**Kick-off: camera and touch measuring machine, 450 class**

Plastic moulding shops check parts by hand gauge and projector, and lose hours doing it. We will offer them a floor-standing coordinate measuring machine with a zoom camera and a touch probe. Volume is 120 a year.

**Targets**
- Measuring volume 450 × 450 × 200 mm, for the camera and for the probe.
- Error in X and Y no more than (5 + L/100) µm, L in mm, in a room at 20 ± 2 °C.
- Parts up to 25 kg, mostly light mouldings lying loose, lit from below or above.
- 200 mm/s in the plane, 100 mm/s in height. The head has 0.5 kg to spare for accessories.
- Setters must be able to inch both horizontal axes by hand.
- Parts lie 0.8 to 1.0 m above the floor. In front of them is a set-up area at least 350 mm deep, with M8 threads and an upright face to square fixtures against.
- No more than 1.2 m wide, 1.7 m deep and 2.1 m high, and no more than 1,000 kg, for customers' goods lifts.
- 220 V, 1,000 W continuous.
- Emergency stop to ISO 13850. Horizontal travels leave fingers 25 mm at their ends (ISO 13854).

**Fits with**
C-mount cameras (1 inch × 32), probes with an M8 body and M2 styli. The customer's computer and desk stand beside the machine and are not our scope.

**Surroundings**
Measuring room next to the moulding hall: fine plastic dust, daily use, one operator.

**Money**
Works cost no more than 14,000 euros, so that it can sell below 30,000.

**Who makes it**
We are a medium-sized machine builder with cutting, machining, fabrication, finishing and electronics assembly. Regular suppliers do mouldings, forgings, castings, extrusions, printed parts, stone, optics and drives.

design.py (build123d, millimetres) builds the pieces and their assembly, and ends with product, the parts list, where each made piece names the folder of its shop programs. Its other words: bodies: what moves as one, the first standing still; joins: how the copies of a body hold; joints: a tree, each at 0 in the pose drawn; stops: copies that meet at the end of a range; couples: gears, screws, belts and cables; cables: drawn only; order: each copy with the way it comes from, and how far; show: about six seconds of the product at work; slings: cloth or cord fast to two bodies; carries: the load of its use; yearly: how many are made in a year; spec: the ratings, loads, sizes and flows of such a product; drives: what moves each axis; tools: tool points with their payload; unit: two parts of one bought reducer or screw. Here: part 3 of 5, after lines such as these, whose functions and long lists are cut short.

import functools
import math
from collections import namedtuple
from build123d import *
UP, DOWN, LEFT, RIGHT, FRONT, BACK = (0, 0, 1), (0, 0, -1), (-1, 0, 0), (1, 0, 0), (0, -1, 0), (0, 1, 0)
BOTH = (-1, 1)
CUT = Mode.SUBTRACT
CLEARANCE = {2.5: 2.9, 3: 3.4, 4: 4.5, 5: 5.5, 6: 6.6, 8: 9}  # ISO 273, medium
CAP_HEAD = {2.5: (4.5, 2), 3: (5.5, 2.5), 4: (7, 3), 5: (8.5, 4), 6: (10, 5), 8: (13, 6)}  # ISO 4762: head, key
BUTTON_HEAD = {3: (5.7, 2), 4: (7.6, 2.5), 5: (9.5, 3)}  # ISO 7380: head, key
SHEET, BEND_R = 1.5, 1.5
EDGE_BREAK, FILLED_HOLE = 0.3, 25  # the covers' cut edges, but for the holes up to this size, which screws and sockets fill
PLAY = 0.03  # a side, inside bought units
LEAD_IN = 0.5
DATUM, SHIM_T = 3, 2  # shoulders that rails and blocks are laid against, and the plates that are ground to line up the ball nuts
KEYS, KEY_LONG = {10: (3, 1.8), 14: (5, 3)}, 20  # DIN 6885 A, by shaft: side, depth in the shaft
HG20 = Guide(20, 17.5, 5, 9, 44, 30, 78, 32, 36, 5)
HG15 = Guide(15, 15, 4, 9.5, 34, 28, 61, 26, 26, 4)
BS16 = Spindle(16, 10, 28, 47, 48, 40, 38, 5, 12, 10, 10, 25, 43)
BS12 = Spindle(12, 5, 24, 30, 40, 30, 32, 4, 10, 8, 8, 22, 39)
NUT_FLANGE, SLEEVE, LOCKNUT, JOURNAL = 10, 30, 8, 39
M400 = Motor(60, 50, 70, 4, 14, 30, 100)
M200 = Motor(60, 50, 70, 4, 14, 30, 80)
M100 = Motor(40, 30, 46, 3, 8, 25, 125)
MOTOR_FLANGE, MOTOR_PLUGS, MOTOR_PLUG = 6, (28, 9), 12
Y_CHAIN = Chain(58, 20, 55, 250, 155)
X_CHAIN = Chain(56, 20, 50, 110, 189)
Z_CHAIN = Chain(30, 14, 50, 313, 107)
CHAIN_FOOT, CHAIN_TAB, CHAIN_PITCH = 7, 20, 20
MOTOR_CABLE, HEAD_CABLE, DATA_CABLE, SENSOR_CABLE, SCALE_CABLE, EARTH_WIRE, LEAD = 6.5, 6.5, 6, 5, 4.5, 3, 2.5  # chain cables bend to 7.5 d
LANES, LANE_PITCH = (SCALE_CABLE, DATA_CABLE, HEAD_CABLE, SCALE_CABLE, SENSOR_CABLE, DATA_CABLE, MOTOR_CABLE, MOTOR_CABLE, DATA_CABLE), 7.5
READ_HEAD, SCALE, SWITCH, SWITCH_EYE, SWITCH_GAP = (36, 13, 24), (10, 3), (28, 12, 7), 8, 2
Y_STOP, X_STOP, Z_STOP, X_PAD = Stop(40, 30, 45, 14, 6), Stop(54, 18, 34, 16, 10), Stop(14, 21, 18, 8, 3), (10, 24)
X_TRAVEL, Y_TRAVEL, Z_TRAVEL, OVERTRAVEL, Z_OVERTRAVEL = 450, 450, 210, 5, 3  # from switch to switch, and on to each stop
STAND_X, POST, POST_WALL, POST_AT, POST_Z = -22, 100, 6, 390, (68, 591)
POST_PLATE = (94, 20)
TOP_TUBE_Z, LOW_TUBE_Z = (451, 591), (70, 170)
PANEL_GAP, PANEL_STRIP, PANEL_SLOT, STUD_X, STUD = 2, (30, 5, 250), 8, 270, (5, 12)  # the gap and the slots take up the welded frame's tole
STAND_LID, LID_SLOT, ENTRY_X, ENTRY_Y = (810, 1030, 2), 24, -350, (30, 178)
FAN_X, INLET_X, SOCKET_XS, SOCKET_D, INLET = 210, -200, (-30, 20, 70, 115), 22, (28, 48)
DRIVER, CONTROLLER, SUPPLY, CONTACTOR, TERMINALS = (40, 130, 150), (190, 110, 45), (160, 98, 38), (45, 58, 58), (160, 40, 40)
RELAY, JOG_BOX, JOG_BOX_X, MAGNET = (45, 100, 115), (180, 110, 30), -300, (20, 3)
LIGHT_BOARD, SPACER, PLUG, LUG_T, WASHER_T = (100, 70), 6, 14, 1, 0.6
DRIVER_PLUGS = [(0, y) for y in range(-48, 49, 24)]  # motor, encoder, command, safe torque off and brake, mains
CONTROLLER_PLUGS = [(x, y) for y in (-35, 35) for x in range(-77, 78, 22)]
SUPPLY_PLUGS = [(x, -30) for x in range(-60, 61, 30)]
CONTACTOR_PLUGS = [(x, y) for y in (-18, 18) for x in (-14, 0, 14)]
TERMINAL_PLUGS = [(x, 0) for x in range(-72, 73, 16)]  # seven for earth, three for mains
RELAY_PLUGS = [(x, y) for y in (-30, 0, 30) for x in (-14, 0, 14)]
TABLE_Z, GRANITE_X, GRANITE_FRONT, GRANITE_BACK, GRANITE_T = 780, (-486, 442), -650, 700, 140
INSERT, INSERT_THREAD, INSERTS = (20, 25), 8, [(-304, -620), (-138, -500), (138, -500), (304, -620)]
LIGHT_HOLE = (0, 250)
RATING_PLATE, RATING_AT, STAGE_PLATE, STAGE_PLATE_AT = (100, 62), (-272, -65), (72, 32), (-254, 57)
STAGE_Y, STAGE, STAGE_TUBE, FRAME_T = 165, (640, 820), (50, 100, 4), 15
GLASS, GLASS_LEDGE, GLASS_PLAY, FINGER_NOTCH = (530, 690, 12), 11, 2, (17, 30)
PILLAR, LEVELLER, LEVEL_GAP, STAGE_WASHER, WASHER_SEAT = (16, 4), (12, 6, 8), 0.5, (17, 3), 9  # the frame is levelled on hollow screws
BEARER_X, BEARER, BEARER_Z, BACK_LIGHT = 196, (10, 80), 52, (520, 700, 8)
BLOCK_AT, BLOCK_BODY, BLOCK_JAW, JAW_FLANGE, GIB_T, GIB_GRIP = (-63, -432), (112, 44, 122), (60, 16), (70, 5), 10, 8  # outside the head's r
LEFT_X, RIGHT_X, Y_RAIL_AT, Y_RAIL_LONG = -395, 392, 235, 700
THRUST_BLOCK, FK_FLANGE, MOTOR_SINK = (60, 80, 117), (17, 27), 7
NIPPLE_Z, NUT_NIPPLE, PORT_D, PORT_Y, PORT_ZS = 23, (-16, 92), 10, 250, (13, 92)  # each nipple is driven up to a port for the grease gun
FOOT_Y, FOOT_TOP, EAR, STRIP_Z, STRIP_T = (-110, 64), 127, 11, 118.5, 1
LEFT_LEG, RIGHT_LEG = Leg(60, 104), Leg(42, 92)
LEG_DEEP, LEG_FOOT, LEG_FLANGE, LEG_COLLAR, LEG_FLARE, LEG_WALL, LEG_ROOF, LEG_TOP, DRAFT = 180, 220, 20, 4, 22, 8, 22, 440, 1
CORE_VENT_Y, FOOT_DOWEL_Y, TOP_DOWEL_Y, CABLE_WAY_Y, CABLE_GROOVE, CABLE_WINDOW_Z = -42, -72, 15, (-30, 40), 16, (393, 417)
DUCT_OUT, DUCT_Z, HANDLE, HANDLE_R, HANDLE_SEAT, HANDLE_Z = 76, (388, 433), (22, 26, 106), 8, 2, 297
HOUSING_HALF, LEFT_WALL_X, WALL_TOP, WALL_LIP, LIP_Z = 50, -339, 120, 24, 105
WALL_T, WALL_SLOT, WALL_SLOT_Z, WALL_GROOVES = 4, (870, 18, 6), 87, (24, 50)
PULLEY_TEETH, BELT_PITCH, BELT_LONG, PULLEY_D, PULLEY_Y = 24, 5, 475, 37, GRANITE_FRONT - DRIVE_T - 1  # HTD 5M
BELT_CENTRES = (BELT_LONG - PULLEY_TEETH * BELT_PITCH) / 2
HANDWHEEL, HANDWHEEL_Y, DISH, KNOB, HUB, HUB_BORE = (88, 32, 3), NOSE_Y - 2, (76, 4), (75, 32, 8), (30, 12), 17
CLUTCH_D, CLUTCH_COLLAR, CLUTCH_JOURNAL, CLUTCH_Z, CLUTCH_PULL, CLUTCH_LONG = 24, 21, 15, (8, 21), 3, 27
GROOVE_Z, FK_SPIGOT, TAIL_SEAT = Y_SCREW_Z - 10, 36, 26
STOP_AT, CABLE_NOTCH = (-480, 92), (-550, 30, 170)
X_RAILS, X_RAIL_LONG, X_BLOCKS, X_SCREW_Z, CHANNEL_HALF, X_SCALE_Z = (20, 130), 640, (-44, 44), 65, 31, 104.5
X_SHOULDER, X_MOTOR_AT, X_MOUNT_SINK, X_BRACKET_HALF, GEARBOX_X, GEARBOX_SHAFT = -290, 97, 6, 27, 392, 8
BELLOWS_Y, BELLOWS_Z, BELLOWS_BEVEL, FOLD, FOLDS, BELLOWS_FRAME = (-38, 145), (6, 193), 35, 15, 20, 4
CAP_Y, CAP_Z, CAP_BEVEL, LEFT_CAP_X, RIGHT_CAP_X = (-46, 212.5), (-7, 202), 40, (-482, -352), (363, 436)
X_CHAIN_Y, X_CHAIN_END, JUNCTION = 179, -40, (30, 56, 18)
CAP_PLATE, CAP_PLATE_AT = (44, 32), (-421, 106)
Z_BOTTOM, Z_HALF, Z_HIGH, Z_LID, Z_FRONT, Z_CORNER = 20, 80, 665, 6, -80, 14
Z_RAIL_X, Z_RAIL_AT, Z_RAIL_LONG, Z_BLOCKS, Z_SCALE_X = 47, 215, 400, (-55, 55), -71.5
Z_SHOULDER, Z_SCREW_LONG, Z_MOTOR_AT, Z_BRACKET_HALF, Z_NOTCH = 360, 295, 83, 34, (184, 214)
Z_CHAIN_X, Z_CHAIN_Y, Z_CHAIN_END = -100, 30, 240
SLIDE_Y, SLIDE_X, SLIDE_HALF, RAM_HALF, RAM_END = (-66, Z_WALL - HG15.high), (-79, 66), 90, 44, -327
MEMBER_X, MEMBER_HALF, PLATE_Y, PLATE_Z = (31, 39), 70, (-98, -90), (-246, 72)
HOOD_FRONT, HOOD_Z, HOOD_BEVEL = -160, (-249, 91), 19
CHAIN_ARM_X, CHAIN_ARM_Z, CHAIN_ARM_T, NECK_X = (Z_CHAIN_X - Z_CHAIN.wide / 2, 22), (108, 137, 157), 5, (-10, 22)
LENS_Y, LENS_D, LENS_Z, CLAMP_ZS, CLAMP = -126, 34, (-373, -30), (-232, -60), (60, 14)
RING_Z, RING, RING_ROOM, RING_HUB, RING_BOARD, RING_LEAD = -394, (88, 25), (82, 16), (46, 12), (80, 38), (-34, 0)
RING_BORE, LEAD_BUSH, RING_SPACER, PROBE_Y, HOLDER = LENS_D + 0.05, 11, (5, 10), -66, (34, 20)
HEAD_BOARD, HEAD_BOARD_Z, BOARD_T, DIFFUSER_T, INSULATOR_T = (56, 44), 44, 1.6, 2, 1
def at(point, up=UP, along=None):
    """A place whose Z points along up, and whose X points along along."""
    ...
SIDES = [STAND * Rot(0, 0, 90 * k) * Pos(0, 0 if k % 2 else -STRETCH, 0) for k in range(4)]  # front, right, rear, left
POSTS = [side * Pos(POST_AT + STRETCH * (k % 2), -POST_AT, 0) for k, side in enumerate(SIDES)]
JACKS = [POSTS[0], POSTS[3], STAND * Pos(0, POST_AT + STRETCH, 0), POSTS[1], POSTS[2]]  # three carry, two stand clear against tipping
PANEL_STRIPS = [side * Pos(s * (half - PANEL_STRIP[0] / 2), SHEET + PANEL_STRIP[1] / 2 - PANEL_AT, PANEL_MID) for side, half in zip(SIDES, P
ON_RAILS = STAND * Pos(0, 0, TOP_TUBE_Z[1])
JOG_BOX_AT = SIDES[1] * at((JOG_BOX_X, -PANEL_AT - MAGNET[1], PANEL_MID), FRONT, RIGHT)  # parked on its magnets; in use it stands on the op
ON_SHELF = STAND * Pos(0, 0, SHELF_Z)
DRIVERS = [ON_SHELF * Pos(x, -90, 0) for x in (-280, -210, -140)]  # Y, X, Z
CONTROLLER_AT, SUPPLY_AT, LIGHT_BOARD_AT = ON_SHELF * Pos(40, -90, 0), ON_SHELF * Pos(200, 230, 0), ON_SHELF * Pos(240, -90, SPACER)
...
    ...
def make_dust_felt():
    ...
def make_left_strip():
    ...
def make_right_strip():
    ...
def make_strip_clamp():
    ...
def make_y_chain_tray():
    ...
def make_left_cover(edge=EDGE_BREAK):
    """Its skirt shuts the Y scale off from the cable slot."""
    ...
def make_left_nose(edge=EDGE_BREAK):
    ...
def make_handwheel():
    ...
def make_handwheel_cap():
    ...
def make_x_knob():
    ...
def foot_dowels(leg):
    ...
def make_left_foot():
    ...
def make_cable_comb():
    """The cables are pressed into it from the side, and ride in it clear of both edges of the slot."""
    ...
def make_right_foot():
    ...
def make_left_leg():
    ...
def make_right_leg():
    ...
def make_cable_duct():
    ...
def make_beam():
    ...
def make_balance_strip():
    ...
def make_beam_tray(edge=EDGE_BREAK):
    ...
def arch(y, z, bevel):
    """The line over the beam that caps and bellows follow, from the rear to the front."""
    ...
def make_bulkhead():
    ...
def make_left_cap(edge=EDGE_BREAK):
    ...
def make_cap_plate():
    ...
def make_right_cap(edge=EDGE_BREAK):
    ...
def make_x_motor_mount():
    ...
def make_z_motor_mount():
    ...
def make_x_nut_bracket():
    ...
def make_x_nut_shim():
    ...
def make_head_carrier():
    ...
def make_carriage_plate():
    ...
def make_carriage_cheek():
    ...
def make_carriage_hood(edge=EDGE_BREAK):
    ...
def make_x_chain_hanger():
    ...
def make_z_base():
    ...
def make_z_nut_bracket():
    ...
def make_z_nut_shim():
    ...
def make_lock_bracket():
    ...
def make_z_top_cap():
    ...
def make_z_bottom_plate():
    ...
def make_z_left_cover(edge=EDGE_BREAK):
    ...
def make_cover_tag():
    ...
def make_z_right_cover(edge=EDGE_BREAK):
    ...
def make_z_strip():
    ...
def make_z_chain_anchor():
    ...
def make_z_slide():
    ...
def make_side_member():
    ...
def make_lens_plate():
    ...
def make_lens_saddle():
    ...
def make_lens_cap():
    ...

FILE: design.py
def make_ring_light_body():
    (d, high), (hub, neck) = RING, RING_HUB
    with BuildPart() as piece:
        turned([(0, 0), (d / 2 - LEAD_IN, 0), (d / 2, LEAD_IN), (d / 2, high - 2), (d / 2 - 2, high), (hub / 2, high),
                (hub / 2, high + neck - 1), (hub / 2 - 1, high + neck), (0, high + neck)])
        bore((0, 0, high + neck), DOWN, RING_BORE, high + neck)
        boss([(0, 0, 0)], UP, *RING_ROOM, CUT)
        boss([(*RING_LEAD, 0)], UP, LEAD_BUSH, high, CUT)
        boss([(0, 0, high + neck / 2)], RIGHT, 4, hub, CUT)
        tapped_holes(RING_SCREWS, RING_AT, through=high)
    return piece.part


def ring_disc(t, hole):
    with BuildPart() as piece:
        with BuildSketch():
            Circle(RING_BOARD[0] / 2)
            Circle(RING_BOARD[1] / 2, mode=CUT)
            with Locations((RING_LEAD[0] - 5, RING_LEAD[1])):  # the lead is laid in from the edge
                SlotCenterToCenter(10, 6, mode=CUT)
            with Locations(*[tuple(spot.position)[:2] for spot in RING_SCREWS.own]):
                Circle(hole / 2, mode=CUT)
        extrude(amount=t)
    return piece.part


def make_ring_board():
    return ring_disc(BOARD_T, 2.7)


def make_ring_insulator():
    return ring_disc(INSULATOR_T, 3)


def make_ring_diffuser():
    with BuildPart() as piece:
        with BuildSketch():
            Circle(RING_ROOM[0] / 2 - 0.1)
            Circle(LENS_D / 2, mode=CUT)
        extrude(amount=DIFFUSER_T)
        clearance_holes(RING_SCREWS, DIFFUSER_AT)
    return piece.part


def make_head_board():
    return bare_board(HEAD_BOARD, HEAD_BOARD_SCREWS)


def make_probe_holder():
    with BuildPart() as piece:
        with BuildSketch():
            RectangleRounded(2 * RAM_HALF, HOLDER[0], 5)
            Circle(4, mode=CUT)  # M8 probe thread
        extrude(amount=HOLDER[1])
        clearance_holes(HOLDER_SCREWS, PROBE_AT, sunk=10)
    return piece.part


def make_z_chain_arm():
    (left, right), (low, high, tab), inner = CHAIN_ARM_X, CHAIN_ARM_Z, 2 * Z_CHAIN_X - CHAIN_ARM_X[0]
    with BuildPart() as piece:
        prism("Y", [(left, low, 3), (right, low, 3), (right, high, 3), (inner, high, 3), (inner, tab, 3), (left, tab, 3)], (PLATE_Y[0] - CHAIN_ARM_T, PLATE_Y[0]))
        clearance_holes(CHAIN_ARM_SCREWS)
        clearance_holes(Z_CHAIN_SCREWS[1], HEAD)
    return piece.part


def make_camera_cover(edge=EDGE_BREAK):
    x, (low, top), back, brow = MEMBER_X[1] + SHEET, HOOD_Z, PLATE_Y[1] + 1, HOOD_Z[1] - HOOD_BEVEL
    with BuildPart() as piece:
        folded("Z", [(-x, back), (-x, HOOD_FRONT), (x, HOOD_FRONT), (x, back)], (low, brow - 3))
        folded("X", [(PLATE_Y[0] - 14, top), (HOOD_FRONT + HOOD_BEVEL, top), (HOOD_FRONT, brow), (HOOD_FRONT, low)], pair(x - 3.5))
        for s in BOTH:
            prism("X", [(HOOD_FRONT + 5, low), (back, low), (back, top), (HOOD_FRONT + HOOD_BEVEL, top), (HOOD_FRONT + 5, brow + 5)], (s * x, s * (x - SHEET)))
        for screws in CAMERA_COVER_SCREWS:
            clearance_holes(screws)
    return brushed(piece.part, edge)


# ---------------------------------------------------------------- Bought pieces
@functools.cache
def make_screw(head, d, length):
    tip = [(d / 2, 0.12 * d - length), (0.38 * d, -length), (0, -length)]
    with BuildPart() as piece:
        if head == "Cap":
            across, key = CAP_HEAD[d]
            turned([(0, d), (0.45 * across, d), (across / 2, 0.9 * d), (across / 2, 0), (d / 2, 0), *tip])
            hexagon(key, (0.45 * d, d), CUT)
        elif head == "Button":
            across, key = BUTTON_HEAD[d]
            turned([(0, 0.55 * d), (0.22 * across, 0.55 * d), (0.45 * across, 0.22 * d), (across / 2, 0), (d / 2, 0), *tip])
            hexagon(key, (0.15 * d, d), CUT)
        else:
            turned([(0, 0), (d / 2, 0), *tip])
            hexagon(d / 2, (-0.6 * d, 0), CUT)
    return piece.part


def screws_of(*size):
    return [place * make_screw(*size) for place in Screws.by_size[size]]


def make_dowel(d, length):
    with BuildPart() as piece:
        boss([(0, 0, 0)], UP, d, length)
        chamfer(piece.edges().filter_by(GeomType.CIRCLE), 0.4)
    return piece.part


def make_nut(d, flats, high):
    with BuildPart() as piece:
        hexagon(flats, (0, high))
        Hole(d / 2)
    return piece.part


def make_washer(outside, bore_d, high):
    with BuildPart() as piece:
        turned(oblong((bore_d / 2, outside / 2), (0, high)))
    return piece.part


def make_stud():
    d, long = STUD
    with BuildPart() as piece:
        turned([(0, 0), (d / 2, 0), (d / 2, long - 0.6), (d / 2 - 0.6, long), (0, long)])
    return piece.part


def make_key(shaft):
    """As it lies in its pulley."""
    side = KEYS[shaft][0]
    with BuildPart() as piece:
        with BuildSketch(Plane.YZ.offset(KEY_TOP[shaft])):
            with Locations((0, 1 + KEY_LONG / 2)):
                SlotOverall(KEY_LONG, side, rotation=90)
        extrude(amount=-side)
    return piece.part


def make_leveller():
    d, long, key = LEVELLER
    with BuildPart() as piece:
        boss([(0, 0, 0)], UP, d, long)
        chamfer(piece.edges().filter_by(GeomType.CIRCLE), LEAD_IN)
        hexagon(key, (0, long), CUT)
    return piece.part


NIPPLE_THREAD = (6, 5)
NUT_NIPPLE_AT = (Y_NUT.inverse() * NIPPLES[-1]).position


def make_nipple():
    with BuildPart() as piece:
        boss([(0, 0, 0)], DOWN, *NIPPLE_THREAD)
        prism("Z", oblong(pair(4), pair(4), 1.5), (0, 10))
        boss([(0, 0, 6)], RIGHT, 4.5, 7)
        with Locations((7, 0, 6)):
            Sphere(3.25)
    return piece.part


def make_spacer():
    with BuildPart() as piece:
        hexagon(5.5, (-SPACER, 0))
        boss([(0, 0, -SPACER)], DOWN, 3, 6)
        boss([(0, 0, 0)], DOWN, 3, 5.2, CUT)
    return piece.part


def make_levelling_foot():
    with BuildPart() as piece:
        turned([(0, 0), (45, 0), (45, 10), (18, 22), (10, 22), (10, 100), (0, 100)])
        hexagon(24, (22, 32))
    return piece.part


GRANITE_SCREWS = [STAGE_SCREWS, BLOCK_SCREWS, Y_RAIL_SCREWS, DRIVE_PLATE_SCREWS, REAR_PLATE_SCREWS, Y_TRAY_SCREWS, WALL_SCREWS,
                  END_PLATE_SCREWS, COVER_FLOOR_SCREWS, Y_SWITCH_SCREWS, Y_STOP_SCREWS, THRUST_SCREWS, GUARD_SCREWS]


def make_granite():
    """Lapped by the stone works, which also bonds in the inserts under the machine's own pieces."""
    with BuildPart() as piece:
        block(GRANITE_X, (GRANITE_FRONT, GRANITE_BACK), (-GRANITE_T, 0))
        boss([(*p, 0) for p in INSERTS], DOWN, *INSERT, CUT)
        boss([(*LIGHT_HOLE, 0)], DOWN, 20, GRANITE_T, CUT)
        for screws in GRANITE_SCREWS:
            tapped_holes(screws, TABLE, through=thread_depth(screws))
    return piece.part


def make_glass():
    with BuildPart() as piece:
        with BuildSketch():
            RectangleRounded(GLASS[0], GLASS[1], 8)
        extrude(amount=-GLASS[2])
    return piece.part


def make_back_light():
    with BuildPart() as piece:
        block(pair(BACK_LIGHT[0] / 2), pair(BACK_LIGHT[1] / 2), (BACK_LIGHT_Z, BACK_LIGHT_Z + BACK_LIGHT[2] - 0.5))
        boss([(LIGHT_HOLE[0], LIGHT_HOLE[1] - STAGE_Y, BACK_LIGHT_Z)], DOWN, 14, 20)
        clearance_holes(BACK_LIGHT_SCREWS, sunk=5)
    return piece.part


def rail_section(g, more=0):
    x, top = g.rail / 2 + more, g.rail_high + more
    half = [(x, 0), (x, 4 + more), (x - 2.5, 6.5 + more), (x - 2.5, g.rail_high - 7 - more), (x, g.rail_high - 4.5 - more), (x, top - 1.5), (x - 1.5, top)]
    return half + [(-u, v) for u, v in half[::-1]]


def make_rail(g, length, screws):
    with BuildPart() as piece:
        prism("X", rail_section(g), pair(length / 2))
        clearance_holes(screws, sunk=g.rail_high)
    return piece.part


def make_guide_block(g):
    with BuildPart() as piece:
        block(pair(g.long / 2 - 11), pair(g.wide / 2), (4.5, g.high))
        prism("X", oblong(pair(g.wide / 2 - 0.5), (4.5, g.high - 1.5), 2), pair(g.long / 2))  # end caps and wipers
        prism("X", rail_section(g, PLAY), pair(g.long), CUT)
        boss(block_holes(g, 0), DOWN, g.screw, g.screw + 1, CUT)
        if g is HG20:
            for s in BOTH:
                boss([(s * g.long / 2, 0, NIPPLE_Z)], (-s, 0, 0), NIPPLE_THREAD[0], NIPPLE_THREAD[1] + 2, CUT)
    return piece.part


def make_ball_screw(s, length, tail, end, stub=0, plain=2):
    # The ball track is left plain
    with BuildPart() as piece:
        boss([(0, 0, 0)], LEFT, s.d, length)
        boss([(0, 0, 0)], LEFT, s.tail, length + tail)
        boss([(0, 0, 0)], RIGHT, s.journal, JOURNAL)
        boss([(0, 0, 0)], RIGHT, s.end, JOURNAL + end)
        block((JOURNAL + plain, JOURNAL + end), pair(s.end), (s.end / 2 - FLAT, s.end), CUT)
        if stub:  # with a flat, for the mitre gearbox
            boss([(-length, 0, 0)], LEFT, 8, stub)
            block((-length - stub, -length - stub + 34), pair(8), (3, 8), CUT)
    return piece.part


def make_y_ball_screw():
    with BuildPart() as piece:
        add(make_ball_screw(BS16, Y_SCREW_LONG, 9, 62, plain=46))
        add(Y_SCREW.inverse() * PULLEYS[0] * make_key(BS16.end), mode=CUT)
    return piece.part


def make_ball_nut(s, screws):
    with BuildPart() as piece:
        boss([(0, 0, 0)], RIGHT, s.flange, NUT_FLANGE)
        block(pair(s.flange), pair(s.flange), pair(s.flats / 2), Mode.INTERSECT)
        boss([(0, 0, 0)], LEFT, s.nut - 0.04, s.nut_long)
        boss([(NUT_FLANGE, 0, 0)], LEFT, s.d + 2 * PLAY, NUT_FLANGE + s.nut_long, CUT)
        clearance_holes(screws)
    return piece.part


def make_y_ball_nut():
    with BuildPart() as piece:
        add(make_ball_nut(BS16, Y_NUT_SCREWS))
        boss([NUT_NIPPLE_AT], LEFT, NIPPLE_THREAD[0], NIPPLE_THREAD[1] + 2, CUT)
    return piece.part


def races(d, rows, span, more=0):
    """The outside of inner rings and spacers, with a ridge for each row of balls."""
    r = d / 2 + 3 + more
    ridges = [p for x in rows for p in ((r, x - 3 - more), (r + 3, x - 3 - more), (r + 3, x + 3 + more), (r, x + 3 + more))]
    return [(0, span[0]), (r, span[0]), *ridges, (r, span[1]), (0, span[1])]


FIXED_ROWS, FLOATING_ROWS = ((11, 19), (0, SLEEVE)), ((-8,), (-14, 0))


def make_inner_rings(d, rows):
    with BuildPart() as piece:
        turned(races(d, *rows), "X")
        boss([(-SLEEVE, 0, 0)], RIGHT, d, 2 * SLEEVE, CUT)
    return piece.part


def make_support(s, d, rows, span, screws):
    with BuildPart() as piece:
        block(span, pair(30), (-s.centre, screws.grip - s.centre))
        block(span, pair(17), (-s.centre, s.high - s.centre))
        turned(races(d, rows[0], span, PLAY), "X", CUT)
        clearance_holes(screws)
    return piece.part


def make_flange_support():
    with BuildPart() as piece:
        prism("X", oblong(pair(22), pair(22), 6), FK_FLANGE)
        boss([(FK_FLANGE[0], 0, 0)], LEFT, FK_SPIGOT - 0.04, 14.5)
        turned(races(BS16.journal, *FIXED_ROWS, PLAY), "X", CUT)
        clearance_holes(Y_BEARING_SCREWS, sunk=5)
    return piece.part


def make_bearing_ring(outer):
    """6000: 10 x 26 x 8."""
    with BuildPart() as piece:
        turned(oblong((7.8, 13) if outer else (5, 7.55), (0, 8)))
    return piece.part


def rotor_outline(m, more=0):
    r, core = m.shaft / 2 + more, m.flange / 4 + more
    return [(0, -m.shaft_long), (r, -m.shaft_long), (r, 14 - more), (core, 14 - more), (core, m.long - 30 + more), (r, m.long - 30 + more),
            (r, m.long - 8 + more), (0, m.long - 8 + more)]


def make_stator(m, screws):
    half, corner = m.flange / 2, m.circle / math.sqrt(8) - m.screw - 0.5
    with BuildPart() as piece:
        prism("X", oblong(pair(half), pair(half), 3), (0, m.long))
        for u in BOTH:
            for v in BOTH:
                prism("X", oblong((u * corner, u * m.flange), (v * corner, v * m.flange), 4), (MOTOR_FLANGE, m.long), CUT)
        boss([(0, 0, 0)], LEFT, m.spigot - 0.04, 3)
        for x in MOTOR_PLUGS:  # power and encoder
            block(pair(7, m.long - x), (-half - MOTOR_PLUG, -half), pair(8))
        turned(rotor_outline(m, PLAY), "X", CUT)
        clearance_holes(screws)
    return piece.part


def make_rotor(m):
    with BuildPart() as piece:
        turned(rotor_outline(m), "X")
        block((-m.shaft_long, -8), pair(m.shaft), (m.shaft / 2 - FLAT, m.shaft), CUT)
    return piece.part


def make_y_rotor():
    with BuildPart() as piece:
        turned(rotor_outline(M400), "X")
        add(Y_MOTOR.inverse() * PULLEYS[1] * make_key(M400.shaft), mode=CUT)
    return piece.part


def make_coupling(d, long, screw_end, shaft):
    with BuildPart() as piece:
        turned([(screw_end / 2, 0), (d / 2, 0), (d / 2, 0.35 * long), (d / 2 - 2, 0.35 * long), (d / 2 - 2, 0.65 * long), (d / 2, 0.65 * long),
                (d / 2, long), (shaft / 2, long), (shaft / 2, long / 2 + 1), (screw_end / 2, long / 2)], "X")
    return piece.part


def make_pulley(shaft):
    r = PULLEY_D / 2
    with BuildPart() as piece:
        turned([(shaft / 2, 0), (15, 0), (15, 7), (22, 7), (22, 8), (r, 8), (r, 25), (22, 25), (22, 26), (shaft / 2, 26)])
        block((0, KEY_TOP[shaft] + 0.2), pair(KEYS[shaft][0] / 2), (0, 26), CUT)
        boss([(0, 0, 3.5)], RIGHT, 4, 15, CUT)
    return piece.part


def make_belt():
    with BuildPart() as piece:
        with BuildSketch(Plane.XY.offset(9)):
            with Locations((BELT_CENTRES / 2, 0)):
                SlotCenterToCenter(BELT_CENTRES, PULLEY_D + 3.6)
                SlotCenterToCenter(BELT_CENTRES, PULLEY_D, mode=CUT)
        extrude(amount=15)
    return piece.part


def make_clutch_hub(shaft):
    collar, journal, low, high = CLUTCH_COLLAR / 2, CLUTCH_JOURNAL / 2 - PLAY, CLUTCH_Z[0], CLUTCH_Z[1] + CLUTCH_PULL
    with BuildPart() as piece:  # dogs and spring lie inside the unit
        turned([(0, 0), (collar, 0), (collar, low), (journal, low), (journal, high), (collar, high), (collar, CLUTCH_LONG), (0, CLUTCH_LONG)])
        bore((0, 0, 0), UP, shaft, HUB_BORE)
        boss([(0, 0, low / 2)], RIGHT, 4, collar, CUT)
    return piece.part


def make_clutch_sleeve():
    with BuildPart() as piece:
        turned(oblong((CLUTCH_JOURNAL / 2, CLUTCH_D / 2 + 0.02), CLUTCH_Z))
    return piece.part


def mitre_wheel(shaft, span, more=0):
    """A mitre gear on its shaft, as its pitch cone."""
    r = shaft / 2 + more
    return [(0, span[0] - more), (r, span[0] - more), (r, 8 - more), (7.5 + more, 8 - more), (10.5 + more, 11 - more), (10.5 + more, 12 + more),
            (r, 12 + more), (r, span[1]), (0, span[1])]


def make_gearbox_case():
    with BuildPart() as piece:
        block(pair(15), pair(17), (-BS16.centre, 28))
        block(pair(15), pair(29), (-BS16.centre, GEARBOX_SCREWS.grip - BS16.centre))
        block((-11.5, 11), pair(11.5), (-11.5, 11), CUT)
        turned(mitre_wheel(12, pair(15), PLAY), "X", CUT)
        turned(mitre_wheel(8, (7, 28), PLAY), "Z", CUT)
        boss([(-15, 0, 0)], RIGHT, 16 + 2 * PLAY, 1.5 + PLAY, CUT)
        boss([(0, 0, 28)], DOWN, 12 + 2 * PLAY, 1.5 + PLAY, CUT)
        clearance_holes(GEARBOX_SCREWS)
    return piece.part


def make_gearbox_quill():
    with BuildPart() as piece:
        turned(mitre_wheel(12, pair(15)), "X")
        boss([(-15, 0, 0)], RIGHT, 16, 1.5)
        with BuildSketch(Plane.YZ):
            Circle(4 + PLAY)
            with Locations((0, 5 + PLAY)):
                Rectangle(10, 4, mode=CUT)
        extrude(amount=15, both=True, mode=CUT)
    return piece.part


def make_gearbox_shaft():
    with BuildPart() as piece:
        turned(mitre_wheel(8, (7, 64)))
        boss([(0, 0, 28)], DOWN, 12, 1.5)
        block(pair(8), (-8, FLAT - 4), (48, 64), CUT)
    return piece.part


def make_scale(travel):
    with BuildPart() as piece:
        block(pair(travel / 2 + 25), pair(SCALE[0] / 2), (0, SCALE[1]))
    return piece.part

def make_read_head():
    with BuildPart() as piece:
        Box(*READ_HEAD, align=(Align.CENTER, Align.CENTER, Align.MAX))
        tapped_holes(X_HEAD_SCREWS, through=thread_depth(X_HEAD_SCREWS))
    return piece.part


def make_limit_switch():
    with BuildPart() as piece:
        Box(*SWITCH, align=(Align.CENTER, Align.CENTER, Align.MIN))
        clearance_holes(X_SWITCH_SCREWS, sunk=4)
    return piece.part


def make_edge_trim():
    (x, front, rear), floor = CABLE_NOTCH, -GRANITE_T - SHEET
    with BuildPart() as piece:
        prism("Z", oblong((x - 4, 0), (front - 4, rear + 4), 10), (floor - SHEET, floor + 2 * SHEET))
        block((x - 10, 0), (front - 10, rear + 10), (floor, floor + SHEET), CUT)
        prism("Z", oblong((x, 0), (front, rear), 6), (floor, floor + SHEET))
        prism("Z", oblong((x + SHEET, 0), (front + SHEET, rear - SHEET), 6 - SHEET), pair(10, floor), CUT)
        block((GRANITE_X[0] - 1, 10), (front - 10, rear + 10), pair(10, floor), CUT)
    return piece.part


def chain_band(c, half):
    """The side view of a chain, half to each side of its centre line."""
    low = CHAIN_FOOT + c.high / 2
    top, out, start = low + 2 * c.radius, c.fixed + c.radius, c.fixed - c.moving
    return [(0, low - half), (out + half, low - half, c.radius + half - 0.1), (out + half, top + half, c.radius + half - 0.1), (start, top + half),
            (start, top - half), (out - half, top - half, c.radius - half - 0.1), (out - half, low + half, c.radius - half - 0.1), (0, low + half)]


def make_chain(c):
    low = CHAIN_FOOT + c.high / 2  # all links as one piece
    top, bends = low + 2 * c.radius, round(math.pi * c.radius / CHAIN_PITCH)
    gaps = [Pos(c.fixed - x, 0, z) for run, z in ((c.fixed, low), (c.moving, top)) for x in range(CHAIN_PITCH // 2, run - 15, CHAIN_PITCH)]
    gaps += [Pos(c.fixed, 0, low + c.radius) * Rot(0, 180 * (k + 0.5) / bends, 0) * Pos(0, 0, c.radius) for k in range(bends)]
    with BuildPart() as piece:
        prism("Y", chain_band(c, c.high / 2), pair(c.wide / 2))
        prism("Y", chain_band(c, c.high / 2 - 2), pair(c.wide / 2 - 4), CUT)
        with Locations(*gaps):
            Box(9, c.wide - 8, c.high + 4, mode=CUT)
        with Locations(*[gap * Pos(0, 0, z) for gap in gaps for z in pair(c.high / 2)]):
            Box(4, c.wide, c.high / 2, mode=CUT)
    return piece.part


def chain_brackets(c, place, screws):
    with BuildPart() as piece:
        block((-CHAIN_TAB, 8), pair(c.wide / 2), (0, CHAIN_FOOT))
        tapped_holes(screws[0], through=CHAIN_FOOT)
    return [place * piece.part, place * at((c.fixed - c.moving, 0, 2 * (c.radius + CHAIN_FOOT) + c.high), DOWN, RIGHT) * piece.part]


def make_bellows(length):
    line, step = arch(BELLOWS_Y, BELLOWS_Z, BELLOWS_BEVEL), (length - 2 * BELLOWS_FRAME) / (2 * FOLDS)
    root, crest = (outline(beside(line, by) + beside(line, by + 1)[::-1]) for by in (FOLD - 1, 0))
    with BuildPart() as piece:
        loft([Plane.YZ.offset(BELLOWS_FRAME + k * step) * (crest if k % 2 else root) for k in range(2 * FOLDS + 1)], ruled=True)
    return piece.part


def make_bellows_frame():
    line = arch(BELLOWS_Y, BELLOWS_Z, BELLOWS_BEVEL)
    with BuildPart() as piece:
        prism("X", line + beside(line, FOLD + 1)[::-1], (0, BELLOWS_FRAME))
        boss([(0, *p) for p in BELLOWS_HOLES], RIGHT, 4, BELLOWS_FRAME, CUT)
    return piece.part


def make_case(size, plugs=()):
    """An electrical unit with two lugs, and keyed plugs on top."""
    wide, deep, high = size
    with BuildPart() as piece:
        prism("Z", oblong(pair(wide / 2), pair(deep / 2), 2), (0, high))
        block(pair(10), pair(deep / 2 + 12), (0, 3))
        boss(grid([0], pair(deep / 2 + 6), [0]), UP, CLEARANCE[4], 3, CUT)
        for x, y in plugs:
            block(pair(5, x), pair(7, y), (high, high + PLUG))
    return piece.part


def make_fan():
    with BuildPart() as piece:
        prism("Z", oblong(pair(60), pair(60), 6), (-SHEET - 25, -SHEET))
        Hole(57)
        boss([(0, 0, -SHEET - 25)], UP, 42, 22)
        with Locations((0, 0, -14)), PolarLocations(38, 7):
            Box(40, 24, 1.5, rotation=(40, 0, 0))
        tapped_holes(FAN_SCREWS, through=thread_depth(FAN_SCREWS))
    return piece.part


def make_inlet():
    with BuildPart() as piece:
        block(pair(INLET[0] / 2), pair(INLET[1] / 2), (-40, 0))
        prism("Z", oblong(pair(25), pair(29), 4), (0, 3))
        prism("Z", [(-12, -21), (12, -21), (12, -10), (7, -5), (-7, -5), (-12, -10)], (-14, 3), CUT)
        block(pair(9), (8, 21), (3, 7))
        clearance_holes(INLET_SCREWS)
    return piece.part


def make_socket():
    with BuildPart() as piece:
        turned([(0, -24), (SOCKET_D / 2, -24), (SOCKET_D / 2, 0), (14, 0), (14, 3), (0, 3)])
        block(pair(6), pair(5), (-12, 3), CUT)
    return piece.part


def make_stop_button():
    with BuildPart() as piece:
        turned([(0, -30), (SOCKET_D / 2, -30), (SOCKET_D / 2, 0), (15, 0), (15, 8), (10, 8), (10, 14), (20, 14), (20, 26, 8), (0, 26)])
    return piece.part


def make_jog_box():
    wide, deep, high = JOG_BOX
    with BuildPart() as piece:
        prism("Z", oblong(pair(wide / 2), pair(deep / 2), 10), (0, high))
        fillet(piece.edges().group_by(Axis.Z)[-1], 4)
        for x, stem, head in ((-55, 20, 40), (45, 8, 20)):  # stop button and joystick
            boss([(x, 0, high)], UP, stem, 14)
            boss([(x, 0, high + 14)], UP, head, 12)
        fillet(piece.edges().group_by(Axis.Z)[-1], 6)
        boss(grid([-5], pair(25), [high]), UP, 18, 6)  # reset, and the key for work by hand
    return piece.part


def make_magnet():
    with BuildPart() as piece:
        boss([(0, 0, 0)], DOWN, *MAGNET)
    return piece.part


def make_earth_lug():
    with BuildPart() as piece:
        boss([(0, 0, 0)], UP, 10, LUG_T)
        block((0, 10), pair(2.5), (0, LUG_T))
        block((8, 18), pair(2.5), (0, 5))
        Hole(2.65)
    return piece.part


def make_toothed_washer():
    with BuildPart() as piece:
        boss([(0, 0, 0)], UP, 10, WASHER_T)
        with PolarLocations(5, 10):
            Box(2, 1, 4 * WASHER_T, mode=CUT)
        Hole(2.65)
    return piece.part


def make_lead_bush():
    with BuildPart() as piece:
        boss([(0, 0, 0)], UP, LEAD_BUSH + 4, 3)
        boss([(0, 0, 0)], DOWN, LEAD_BUSH + 0.05, RING[1] - RING_ROOM[1])
        Hole(2.1)
    return piece.part


def make_port_plug():
    with BuildPart() as piece:
        boss([(0, 0, 0)], UP, PORT_D + 3, 1)
        boss([(0, 0, 0)], DOWN, PORT_D + 0.05, 5)
    return piece.part


def make_handle():
    wide, high, long = HANDLE
    with BuildPart() as piece:
        prism("Z", oblong(pair(long / 2), pair(wide / 2), 9), (0, high))
        fillet(piece.edges().group_by(Axis.Z)[-1], 4)
        prism("Y", oblong(pair(long / 2 - 20), pair(high - 7), 8), pair(wide), CUT)
        clearance_holes(HANDLE_SCREWS, sunk=high)
    return piece.part


def make_lock_lever():
    with BuildPart() as piece:
        turned([(0, 0), (3, 0), (3, 17), (6.5, 17), (6.5, 33, 2), (0, 33)])
        prism("Z", [(0, -4.5), (46, -4, 3), (46, 4, 3), (0, 4.5)], (25, 31))
    return piece.part


def make_lens():
    (nose, top), r = LENS_Z, LENS_D / 2
    with BuildPart() as piece:
        turned([(0, nose + 2), (r - 4, nose + 2), (r - 4, nose), (r, nose), (r, -325), (r + 1, -324), (r + 1, -290), (r - 1, -289), (r - 1, -283),
                (r + 1, -282), (r + 1, -252), (r, -251), (r, -215), (22, -215), (22, -100), (r, -100), (r, top), (12.7, top), (12.7, top + 4), (0, top + 4)])
        prism("Z", oblong((0, 36), pair(16), 5), (-205, -115))  # zoom motor and its belt
    return piece.part


def make_camera():
    with BuildPart() as piece:
        boss([(0, 0, 0)], UP, 28, 8)
        prism("Z", oblong(pair(14.5), pair(14.5), 2), (8, 42))
        block(pair(7), pair(6), (42, 50))
        boss([(0, 0, 0)], UP, 25.4, 6, CUT)  # C-mount
    return piece.part


def make_probe():
    with BuildPart() as piece:
        turned([(0, 10), (4, 10), (4, 0), (12.5, 0), (12.5, -64), (4, -80), (1, -80), (1, -76), (0, -76)])
    return piece.part


def make_stylus():
    with BuildPart() as piece:
        turned([(0, 3), (1, 3), (1, 0), (1.5, 0), (1.5, -6), (0.75, -8), (0.75, -25), (0, -25)])
        with Locations((0, 0, -25)):
            Sphere(2)
    return piece.part


# ---------------------------------------------------------------- Assembly
if __name__ == "__main__":
    post, post_plate, top_rail, low_rail, side_panel = make_stand_post(), make_post_plate(), make_top_rail(), make_low_rail(), make_side_panel()
    foot, jack, lock_nut, spacer, socket = make_levelling_foot(), make_jack(), make_nut(20, 30, 10), make_spacer(), make_socket()
    driver, junction, contactor, insert = make_case(DRIVER, DRIVER_PLUGS), make_case(JUNCTION), make_case(CONTACTOR, CONTACTOR_PLUGS), make_table_insert()
    pillar, leveller, stage_washer, cam = make_stage_pillar(), make_leveller(), make_washer(STAGE_WASHER[0], 6.4, STAGE_WASHER[1]), make_glass_cam()
    panel_strip, stud, nut_3, nut_5, nipple, port_plug = make_panel_strip(), make_stud(), make_nut(3, 5.5, 2.4), make_nut(5, 8, 4.7), make_nipple(), make_port_plug()
    x_stop, x_pad, ring_spacer = make_x_stop_block(), make_x_stop_pad(), make_washer(RING_SPACER[0], 2.7, RING_SPACER[1])
    end_wall, side_wall, bearer, gib = make_stage_end_wall(), make_stage_side_wall(), make_light_bearer(), make_reference_gib()
    y_rail, x_rail, z_rail = make_rail(HG20, Y_RAIL_LONG, Y_RAIL_SCREWS), make_rail(HG15, X_RAIL_LONG, X_RAIL_SCREWS), make_rail(HG15, Z_RAIL_LONG, Z_RAIL_SCREWS)
    block_20, block_15, saddle, end_plate = make_guide_block(HG20), make_guide_block(HG15), make_saddle(), make_end_plate()
    slot_seal, felt, strip_clamp, bulkhead, cheek = make_slot_seal(), make_dust_felt(), make_strip_clamp(), make_bulkhead(), make_carriage_cheek()
    read_head, switch, member = make_read_head(), make_limit_switch(), make_side_member()
    y_stop, y_pad, small_stop, small_pad = make_y_stop_block(), make_y_stop_pad(), make_stop_block(), make_stop_pad()
    side_top_rail, side_low_rail, earth_lug, toothed_washer = make_side_top_rail(), make_side_low_rail(), make_earth_lug(), make_toothed_washer()
    lens_saddle, lens_cap, long_scale, nut_12 = make_lens_saddle(), make_lens_cap(), make_scale(X_TRAVEL), make_nut(12, 19, LOCKNUT)
    dowel_4, dowel_5, dowel_6 = make_dowel(4, 20), make_dowel(5, 20), make_dowel(6, 20)
    bellows_frame, panel_nut, magnet = make_bellows_frame(), make_nut(SOCKET_D, 27, 5), make_magnet()
    half_turns, on_shaft = [Rot(0, 0, a) for a in (0, 180)], Pos(SLEEVE, 0, 0) * Rot(0, 90, 0)
    plate_top = POST_Z[1] + POST_PLATE[1]
    assembly = Compound(children=[
        *[place * post for place in POSTS],  # Stand post
        *[place * Pos(0, 0, POST_Z[0] - POST_PLATE[1]) * post_plate for place in POSTS],  # Post plate
        *[place * Pos(0, 0, POST_Z[1]) * post_plate for place in JACKS],  # Post plate
        SIDES[0] * top_rail,  # Top rail-1
        *[side * side_top_rail for side in SIDES[1::2]],  # Side top rail
        SIDES[2] * make_rear_top_rail(),  # Rear top rail-1
        *[side * low_rail for side in SIDES[::2]],  # Low rail
        *[side * side_low_rail for side in SIDES[1::2]],  # Side low rail
        *[place * panel_strip for place in PANEL_STRIPS],  # Panel strip
        *[place * foot for place in POSTS],  # Levelling foot
        *[place * Pos(0, 0, TABLE_Z - GRANITE_T - 0.5 * (k > 2)) * jack for k, place in enumerate(JACKS)],  # Jack
        *[place * Pos(0, 0, POST_Z[0] - POST_PLATE[1] - 10) * lock_nut for place in POSTS],  # Nut M20
        *[place * Pos(0, 0, plate_top) * lock_nut for place in JACKS],  # Nut M20
        SIDES[0] * make_front_panel(),  # Front panel-1
        *[SIDES[k] * side_panel for k in (1, 3)],  # Side panel
        SIDES[2] * make_rear_panel(),  # Rear panel-1
        ON_SHELF * make_shelf(),  # Shelf-1
        ON_RAILS * make_stand_lid(),  # Stand lid-1
        Pos(ENTRY_X, sum(ENTRY_Y) / 2, TOP_TUBE_Z[1] + STAND_LID[2]) * make_lid_seal(),  # Lid seal-1
        *[place * driver for place in DRIVERS],  # Servo driver
        CONTROLLER_AT * make_case(CONTROLLER, CONTROLLER_PLUGS),  # Motion controller-1
        SUPPLY_AT * make_case(SUPPLY, SUPPLY_PLUGS),  # Power supply-1
        *[place * contactor for place in CONTACTORS],  # Contactor
        RELAY_AT * make_case(RELAY, RELAY_PLUGS),  # Safety relay-1
        JOG_BOX_AT * make_jog_box(),  # Jog box-1
        *[JOG_BOX_AT * Pos(p) * magnet for p in grid(pair(70), pair(35), [0])],  # Magnet
        TERMINALS_AT * make_case(TERMINALS, TERMINAL_PLUGS),  # Terminal block-1
        *[place * Pos(0, 0, -SHEET) * stud for place in EARTH_STUDS],  # Earth stud
        *[place * toothed_washer for place in EARTH_SEATS + EARTH_STUDS],  # Toothed washer
        *[place * Pos(0, 0, WASHER_T) * earth_lug for place in EARTH_SEATS + EARTH_STUDS],  # Earth lug
        LIGHT_BOARD_AT * make_light_board(),  # Light board-1
        *[place * Pos(0, 0, -BOARD_T) * spacer for place in LIGHT_BOARD_SCREWS.placed + HEAD_BOARD_SCREWS.placed],  # Board spacer
        FAN_AT * make_fan(),  # Fan-1
        INLET_AT * make_inlet(),  # Mains inlet-1
        *[place * Pos(0, 0, -screws.grip - 2.4) * nut_3 for screws in (INLET_SCREWS, TAG_SCREW) for place in screws.placed],  # Nut M3
        *[place * Pos(0, 0, LUG_T + WASHER_T) * nut_5 for place in EARTH_STUDS],  # Nut M5
        *[place * socket for place in SOCKETS[:3]],  # Panel socket
        SOCKETS[3] * make_socket(),  # Jog socket-1
        *[place * Pos(0, 0, -SHEET - 5) * panel_nut for place in (*SOCKETS, STOP_BUTTON)],  # Panel nut

        TABLE * make_granite(),  # Granite base-1
        *[TABLE * Pos(*p, 0) * insert for p in INSERTS],  # Table insert
        TABLE * at((RATING_AT[0], GRANITE_FRONT, RATING_AT[1]), FRONT, RIGHT) * make_rating_plate(),  # Rating plate-1
        ON_STAGE * at((STAGE_PLATE_AT[0], -STAGE[1] / 2, STAGE_PLATE_AT[1]), FRONT, RIGHT) * make_stage_plate(),  # Stage plate-1
        *[ON_STAGE * turn * end_wall for turn in half_turns],  # Stage end wall
        *[ON_STAGE * turn * side_wall for turn in half_turns],  # Stage side wall
        *[ON_STAGE * Pos(s * BEARER_X, 0, BEARER_Z) * bearer for s in BOTH],  # Light bearer
        ON_STAGE * make_back_light(),  # Back light-1
        ON_STAGE * make_stage_frame(),  # Stage frame-1
        *[ON_STAGE * Pos(p) * pillar for p in PILLARS],  # Stage pillar
        *[ON_STAGE * Pos(x, y, STAGE_TUBE[1]) * leveller for x, y, _ in PILLARS],  # Levelling screw
        *[ON_STAGE * Pos(x, y, STAGE_TOP - WASHER_SEAT) * stage_washer for x, y, _ in PILLARS],  # Stage washer
        *[place * cam for place in CAMS],  # Glass cam
        ON_STAGE * Pos(0, 0, STAGE_TOP) * make_glass(),  # Stage glass-1
        FIXTURE * make_reference_body(),  # Reference body-1
        FIXTURE * make_reference_jaw(),  # Reference jaw-1
        *[FIXTURE * turn * gib for turn in (Pos(), Pos(0, 0, BLOCK_BODY[2]) * Rot(0, 180, 0))],  # Reference gib

        *[place * y_rail for place in Y_RAILS_AT],  # Y rail
        *[place * block_20 for place in Y_BLOCKS_AT],  # Y block
        *[side * saddle for side in (LEFT_SIDE, RIGHT_SIDE)],  # Saddle
        LEFT_SIDE * make_switch_flag(),  # Switch flag-1
        LEFT_SIDE * make_y_nut_bracket(),  # Y nut bracket-1
        LEFT_SIDE * make_y_chain_arm(),  # Y chain arm-1
        Y_SCREW * make_y_ball_screw(),  # Y ball screw-1
        Y_NUT * make_y_ball_nut(),  # Y ball nut-1
        *[place * nipple for place in NIPPLES],  # Grease nipple
        *[place * port_plug for place in PORTS],  # Port plug
        THRUST_AT * make_thrust_block(),  # Thrust block-1
        Y_SCREW * make_flange_support(),  # Y fixed bearing-1
        Y_SCREW * make_inner_rings(BS16.journal, FIXED_ROWS),  # Y fixed rings-1
        *[place * on_shaft * nut_12 for place in (Y_SCREW, X_SCREW)],  # Locknut M12
        TAIL_BEARING * make_bearing_ring(False),  # Y tail inner ring-1
        TAIL_BEARING * make_bearing_ring(True),  # Y tail outer ring-1
        TABLE * make_drive_plate(),  # Drive plate-1
        TABLE * make_rear_plate(),  # Rear plate-1
        Y_MOTOR * make_stator(M400, Y_MOTOR_SCREWS),  # Y stator-1
        Y_MOTOR * make_y_rotor(),  # Y rotor-1
        Y_MOTOR * make_motor_nut_plate(),  # Motor nut plate-1
        PULLEYS[0] * make_pulley(BS16.end),  # Screw pulley-1
        PULLEYS[1] * make_pulley(M400.shaft),  # Motor pulley-1
        PULLEYS[0] * make_key(BS16.end),  # Screw key-1
        PULLEYS[1] * make_key(M400.shaft),  # Motor key-1
        at(PULLEYS[0].position, FRONT, PULLEYS[1].position - PULLEYS[0].position) * make_belt(),  # Y belt-1
        HANDWHEEL_AT * make_handwheel(),  # Handwheel-1
        HANDWHEEL_AT * make_clutch_hub(BS16.end),  # Y clutch hub-1
        HANDWHEEL_AT * make_clutch_sleeve(),  # Y clutch sleeve-1
        HANDWHEEL_AT * Pos(0, 0, HANDWHEEL[1] - DISH[1]) * make_handwheel_cap(),  # Handwheel cap-1
        TABLE * make_y_chain_tray(),  # Y chain tray-1
        Y_CHAIN_AT * make_chain(Y_CHAIN),  # Y cable chain-1
        *chain_brackets(Y_CHAIN, Y_CHAIN_AT, Y_CHAIN_SCREWS),  # Y chain bracket
        WALLS[0] * make_left_wall(),  # Left wall-1
        WALLS[1] * make_right_inner_wall(),  # Right inner wall-1
        WALLS[2] * make_right_outer_wall(),  # Right outer wall-1
        *[wall * at((4, 0, WALL_SLOT_Z), RIGHT, BACK) * slot_seal for wall in WALLS[:2]],  # Slot seal
        *[wall * Pos(WALL_LIP / 2 + 1.5, 0, LIP_Z) * felt for wall in WALLS],  # Dust felt
        *[place * end_plate for place in END_PLATES],  # End plate
        TABLE * Pos(LEFT_X, 0, STRIP_Z) * make_left_strip(),  # Left strip-1
        TABLE * Pos(RIGHT_X, 0, STRIP_Z) * make_right_strip(),  # Right strip-1
        *[place * strip_clamp for place in STRIP_CLAMPS],  # Strip clamp
        DRAWBAR_AT * make_strip_drawbar(),  # Strip drawbar-1
        TABLE * make_screw_guard(),  # Screw guard-1
        TABLE * make_left_cover(),  # Left cover-1
        TABLE * make_edge_trim(),  # Edge trim-1
        TABLE * make_left_nose(),  # Left nose-1
        STOP_BUTTON * make_stop_button(),  # Stop button-1
        LEFT_SIDE * make_left_foot(),  # Left foot-1
        LEFT_SIDE * make_cable_comb(),  # Cable comb-1
        RIGHT_SIDE * make_right_foot(),  # Right foot-1
        LEFT_SIDE * make_left_leg(),  # Left leg-1
        RIGHT_SIDE * make_right_leg(),  # Right leg-1
        *[side * Pos(p) * Pos(0, 0, -10) * dowel_4 for side, leg in ((LEFT_SIDE, LEFT_LEG), (RIGHT_SIDE, RIGHT_LEG)) for p in foot_dowels(leg)],  # Dowel 4x20
        *[side * Pos(0, TOP_DOWEL_Y, LEG_TOP - 12) * dowel_6 for side in (LEFT_SIDE, RIGHT_SIDE)],  # Dowel 6x20
        HANDLE_AT * make_handle(),  # Handle-1
        LEFT_SIDE * make_cable_duct(),  # Cable duct-1

        BEAM * make_beam(),  # Beam-1
        BEAM * make_balance_strip(),  # Balance strip-1
        THERMOMETER * make_limit_switch(),  # Beam thermometer-1
        BEAM * make_beam_tray(),  # Beam tray-1
        *[place * x_rail for place in X_RAILS_AT],  # X rail
        *[place * block_15 for place in X_BLOCKS_AT],  # X block
        X_SCREW * make_ball_screw(BS16, X_SCREW_LONG, 14, 15, GEARBOX_X + X_SHOULDER + 15),  # X ball screw-1
        X_NUT * make_ball_nut(BS16, X_NUT_SCREWS),  # X ball nut-1
        X_NUT * make_x_nut_bracket(),  # X nut bracket-1
        X_NUT * Pos(0, 0, HG15.high - SHIM_T) * make_x_nut_shim(),  # X nut shim-1
        X_SCREW * make_support(BS16, BS16.journal, FIXED_ROWS, (2.5, 27.5), X_BEARING_SCREWS),  # X fixed bearing-1
        X_SCREW * make_inner_rings(BS16.journal, FIXED_ROWS),  # X fixed rings-1
        X_TAIL * make_support(BS16, BS16.tail, FLOATING_ROWS, (-20, 0), X_TAIL_SCREWS),  # X tail bearing-1
        X_TAIL * make_inner_rings(BS16.tail, FLOATING_ROWS),  # X tail ring-1
        X_SCREW * Pos(JOURNAL + 1, 0, 0) * make_coupling(32, 41, BS16.end, M200.shaft),  # X coupling-1
        X_MOTOR * make_x_motor_mount(),  # X motor mount-1
        X_MOTOR * make_stator(M200, X_MOTOR_SCREWS),  # X stator-1
        X_MOTOR * make_rotor(M200),  # X rotor-1
        GEARBOX * make_gearbox_case(),  # Gearbox case-1
        GEARBOX * make_gearbox_quill(),  # Gearbox quill-1
        GEARBOX * make_gearbox_shaft(),  # Gearbox shaft-1
        KNOB_AT * make_x_knob(),  # X knob-1
        KNOB_AT * make_clutch_hub(GEARBOX_SHAFT),  # X clutch hub-1
        KNOB_AT * make_clutch_sleeve(),  # X clutch sleeve-1
        *[place * bulkhead for place in BULKHEADS],  # Bulkhead
        BEAM * make_left_cap(),  # Left cap-1
        BEAM * at((CAP_PLATE_AT[0], CAP_Y[0], CAP_PLATE_AT[1]), FRONT, RIGHT) * make_cap_plate(),  # Cap plate-1
        BEAM * make_right_cap(),  # Right cap-1
        BELLOWS_AT[0] * make_bellows(LEFT_BELLOWS),  # Left bellows-1
        BELLOWS_AT[1] * make_bellows(RIGHT_BELLOWS),  # Right bellows-1
        *[place * Pos(x, 0, 0) * bellows_frame for place, long in zip(BELLOWS_AT, (LEFT_BELLOWS, RIGHT_BELLOWS)) for x in (0, long - BELLOWS_FRAME)],  # Bellows frame
        X_CHAIN_AT * make_chain(X_CHAIN),  # X cable chain-1
        *chain_brackets(X_CHAIN, X_CHAIN_AT, X_CHAIN_SCREWS),  # X chain bracket
        CARRIAGE * make_carriage_plate(),  # Carriage plate-1
        CARRIAGE * make_head_carrier(),  # Head carrier-1
        *[place * cheek for place in CHEEKS],  # Carriage cheek
        CARRIAGE * make_carriage_hood(),  # Carriage hood-1
        CARRIAGE * make_x_chain_hanger(),  # X chain hanger-1

        COLUMN * make_z_base(),  # Z base-1

        *[COLUMN * at((0, -8, z), BACK) * dowel_5 for z in Z_BASE_ZS],  # Dowel 5x20
        FIXTURE * at((0, -8, BLOCK_BODY[2] / 2), BACK) * dowel_5,  # Dowel 5x20-3
        *[place * z_rail for place in Z_RAILS_AT],  # Z rail
        *[place * block_15 for place in Z_BLOCKS_AT],  # Z block
        Z_SCREW * make_ball_screw(BS12, Z_SCREW_LONG, 15, 14),  # Z ball screw-1
        Z_NUT * make_ball_nut(BS12, Z_NUT_SCREWS),  # Z ball nut-1
        Z_NUT * make_z_nut_bracket(),  # Z nut bracket-1
        Z_NUT * Pos(0, 0, Z_SCREW_Y - SLIDE_Y[1] - SHIM_T) * make_z_nut_shim(),  # Z nut shim-1
        Z_SCREW * make_support(BS12, BS12.journal, FIXED_ROWS, (2.5, 27.5), Z_BEARING_SCREWS),  # Z fixed bearing-1
        Z_SCREW * make_inner_rings(BS12.journal, FIXED_ROWS),  # Z fixed rings-1
        Z_SCREW * on_shaft * make_nut(10, 16, LOCKNUT),  # Locknut M10-1
        Z_TAIL * make_support(BS12, BS12.tail, FLOATING_ROWS, (-20, 0), Z_TAIL_SCREWS),  # Z tail bearing-1
        Z_TAIL * make_inner_rings(BS12.tail, FLOATING_ROWS),  # Z tail ring-1
        Z_SCREW * Pos(JOURNAL + 1, 0, 0) * make_coupling(25, 30, BS12.end, M100.shaft),  # Z coupling-1
        Z_MOTOR * make_z_motor_mount(),  # Z motor mount-1
        Z_MOTOR * make_stator(M100, Z_MOTOR_SCREWS),  # Z stator-1
        Z_MOTOR * make_rotor(M100),  # Z rotor-1
        COLUMN * make_lock_bracket(),  # Lock bracket-1
        LOCK * make_lock_lever(),  # Lock lever-1
        COLUMN * make_z_bottom_plate(),  # Z bottom plate-1
        COLUMN * Pos(0, 0, Z_HIGH - Z_LID) * make_z_top_cap(),  # Z top cap-1
        COLUMN * make_z_strip(),  # Z strip-1
        Z_COVERS[0] * make_z_right_cover(),  # Z right cover-1
        Z_COVERS[1] * make_z_left_cover(),  # Z left cover-1
        ON_TAG * make_cover_tag(),  # Cover tag-1
        COLUMN * make_z_chain_anchor(),  # Z chain anchor-1
        Z_CHAIN_AT * make_chain(Z_CHAIN),  # Z cable chain-1
        *chain_brackets(Z_CHAIN, Z_CHAIN_AT, Z_CHAIN_SCREWS),  # Z chain bracket

        HEAD * make_z_slide(),  # Z slide-1
        *[HEAD * Rot(0, a, 0) * member for a in (0, 180)],  # Side member
        HEAD * make_lens_plate(),  # Lens plate-1
        *[place * lens_saddle for place in LENS_CLAMPS],  # Lens saddle
        *[place * lens_cap for place in LENS_CLAMPS],  # Lens cap
        OPTICS * make_lens(),  # Zoom lens-1
        OPTICS * Pos(0, 0, LENS_Z[1]) * make_camera(),  # Camera-1
        RING_AT * make_ring_light_body(),  # Ring light body-1
        RING_BOARD_AT * Pos(0, 0, -INSULATOR_T) * make_ring_insulator(),  # Ring insulator-1
        RING_BOARD_AT * make_ring_board(),  # Ring board-1
        RING_AT * Pos(*RING_LEAD, RING[1]) * make_lead_bush(),  # Lead bush-1
        *[place * Pos(0, 0, BOARD_T - RING_STACK) * ring_spacer for place in RING_SCREWS.placed],  # Ring spacer
        DIFFUSER_AT * make_ring_diffuser(),  # Ring diffuser-1
        HEAD_BOARD_AT * make_head_board(),  # Head board-1
        PROBE_AT * make_probe_holder(),  # Probe holder-1
        PROBE_AT * make_probe(),  # Touch probe-1
        PROBE_AT * Pos(0, 0, -80) * make_stylus(),  # Stylus-1
        HEAD * make_z_chain_arm(),  # Z chain arm-1
        HEAD * make_camera_cover(),  # Camera cover-1

        *[place * long_scale for place in SCALES[:2]],  # Long scale
        SCALES[2] * make_scale(Z_TRAVEL),  # Short scale-1
        *[place * read_head for place in READ_HEADS],  # Read head
        *[place * switch for place in Y_SWITCHES + X_SWITCHES + Z_SWITCHES],  # Limit switch
        *[place * y_stop for place in Y_STOPS],  # Y stop block
        *[place * y_pad for place in Y_STOPS],  # Y stop pad
        *[place * x_stop for place in X_STOPS],  # X stop block
        *[place * Pos(0, y, 0) * x_pad for place in X_STOPS for y in (0, -sum(X_PAD))],  # X stop pad
        *[place * small_stop for place in Z_STOPS],  # Stop block
        *[place * small_pad for place in Z_STOPS],  # Stop pad
        *[place * junction for place in JUNCTIONS],  # Junction box
        *screws_of("Button", 3, 6),  # Button screw M3x6
        *screws_of("Button", 3, 8),  # Button screw M3x8
        *screws_of("Button", 3, 10),  # Button screw M3x10
        *screws_of("Button", 4, 8),  # Button screw M4x8
        *screws_of("Button", 4, 10),  # Button screw M4x10
        *screws_of("Button", 4, 12),  # Button screw M4x12
        *screws_of("Button", 4, 14),  # Button screw M4x14
        *screws_of("Button", 4, 16),  # Button screw M4x16
        *screws_of("Button", 5, 8),  # Button screw M5x8
        *screws_of("Button", 5, 10),  # Button screw M5x10
        *screws_of("Button", 5, 12),  # Button screw M5x12
        *screws_of("Cap", 2.5, 20),  # Cap screw M2.5x20
        *screws_of("Cap", 3, 10),  # Cap screw M3x10
        *screws_of("Cap", 3, 12),  # Cap screw M3x12
        *screws_of("Cap", 3, 25),  # Cap screw M3x25
        *screws_of("Cap", 4, 8),  # Cap screw M4x8
        *screws_of("Cap", 4, 10),  # Cap screw M4x10
        *screws_of("Cap", 4, 12),  # Cap screw M4x12
        *screws_of("Cap", 4, 14),  # Cap screw M4x14
        *screws_of("Cap", 4, 16),  # Cap screw M4x16
        *screws_of("Cap", 4, 20),  # Cap screw M4x20
        *screws_of("Cap", 4, 30),  # Cap screw M4x30
        *screws_of("Cap", 4, 40),  # Cap screw M4x40
        *screws_of("Cap", 4, 45),  # Cap screw M4x45
        *screws_of("Cap", 5, 12),  # Cap screw M5x12
        *screws_of("Cap", 5, 16),  # Cap screw M5x16
        *screws_of("Cap", 5, 20),  # Cap screw M5x20
        *screws_of("Cap", 5, 35),  # Cap screw M5x35
        *screws_of("Cap", 5, 40),  # Cap screw M5x40
        *screws_of("Cap", 6, 20),  # Cap screw M6x20
        *screws_of("Cap", 6, 40),  # Cap screw M6x40
        *screws_of("Cap", 6, 60),  # Cap screw M6x60
        *screws_of("Cap", 6, 120),  # Cap screw M6x120
        *screws_of("Cap", 8, 25),  # Cap screw M8x25
        *screws_of("Cap", 8, 60),  # Cap screw M8x60
        *screws_of("Set", 4, 6),  # Set screw M4x6
    ])


def run(body, place, *corners):
    """Corners (x, y, z) of a cable's way on one body; a fourth number is the radius of that bend."""
    return [(body, (place * Pos(*c[:3])).position, c[3:]) for c in corners]


def cable(d, corners, finish="black rubber"):
    points = [c[1] for c in corners]
    ways = [(b - a).normalized() for a, b in zip(points, points[1:])]
    through = [(corners[0][0], points[0], ways[0])]
    for (body, point, radius), before, after in zip(corners[1:], ways, ways[1:]):
        back = (radius or [3.2 * d])[0] * math.tan(math.radians(before.get_angle(after)) / 2)
        through += [(body, point - before * back, before), (body, point + after * back, after)]
    through.append((corners[-1][0], points[-1], ways[-1]))
    apart = [b for a, b in zip([None] + through, through) if a is None or (b[1] - a[1]).length > 0.5]
    return {"d": d, "finish": finish, "through": [[body, [round(v, 2) for v in p], [round(v, 3) for v in w]] for body, p, w in apart]}


def plugs_of(place, size, spots):
    return [(place * Pos(*spot, size[2] + PLUG)).position for spot in spots]


def link(d, a, b, z=400, finish="grey rubber"):
    """A lead between two plugs in the stand."""
    return cable(d, run("base", Pos(), tuple(a), (a.X, a.Y, z), (b.X, b.Y, z), tuple(b)), finish)


def to_panel(d, a, place, depth):
    end = (place * Pos(0, 0, -depth)).position
    return cable(d, run("base", Pos(), tuple(a), (a.X, a.Y, end.Z), (end.X, end.Y - 35, end.Z), tuple(end)), "grey rubber")


def earth(corners, point):
    """An earth wire that ends in the lug at an earth point."""
    return cable(EARTH_WIRE, corners + run("base", point, (40, 0, WASHER_T + 3), (18, 0, WASHER_T + 3)), "green rubber")


def exit_y(n):
    return ENTRY_Y[0] + 10 + LANE_PITCH * n


def out_of_stand(plug, n, x):
    """From a plug through the lid's seal as its nth cable, and along under the granite to x."""
    y, z = exit_y(n), TABLE_Z - GRANITE_T - 26
    return run("base", Pos(), tuple(plug), (plug.X, plug.Y, 470), (ENTRY_X, y, 550), (ENTRY_X, y, z), (x, y, z))
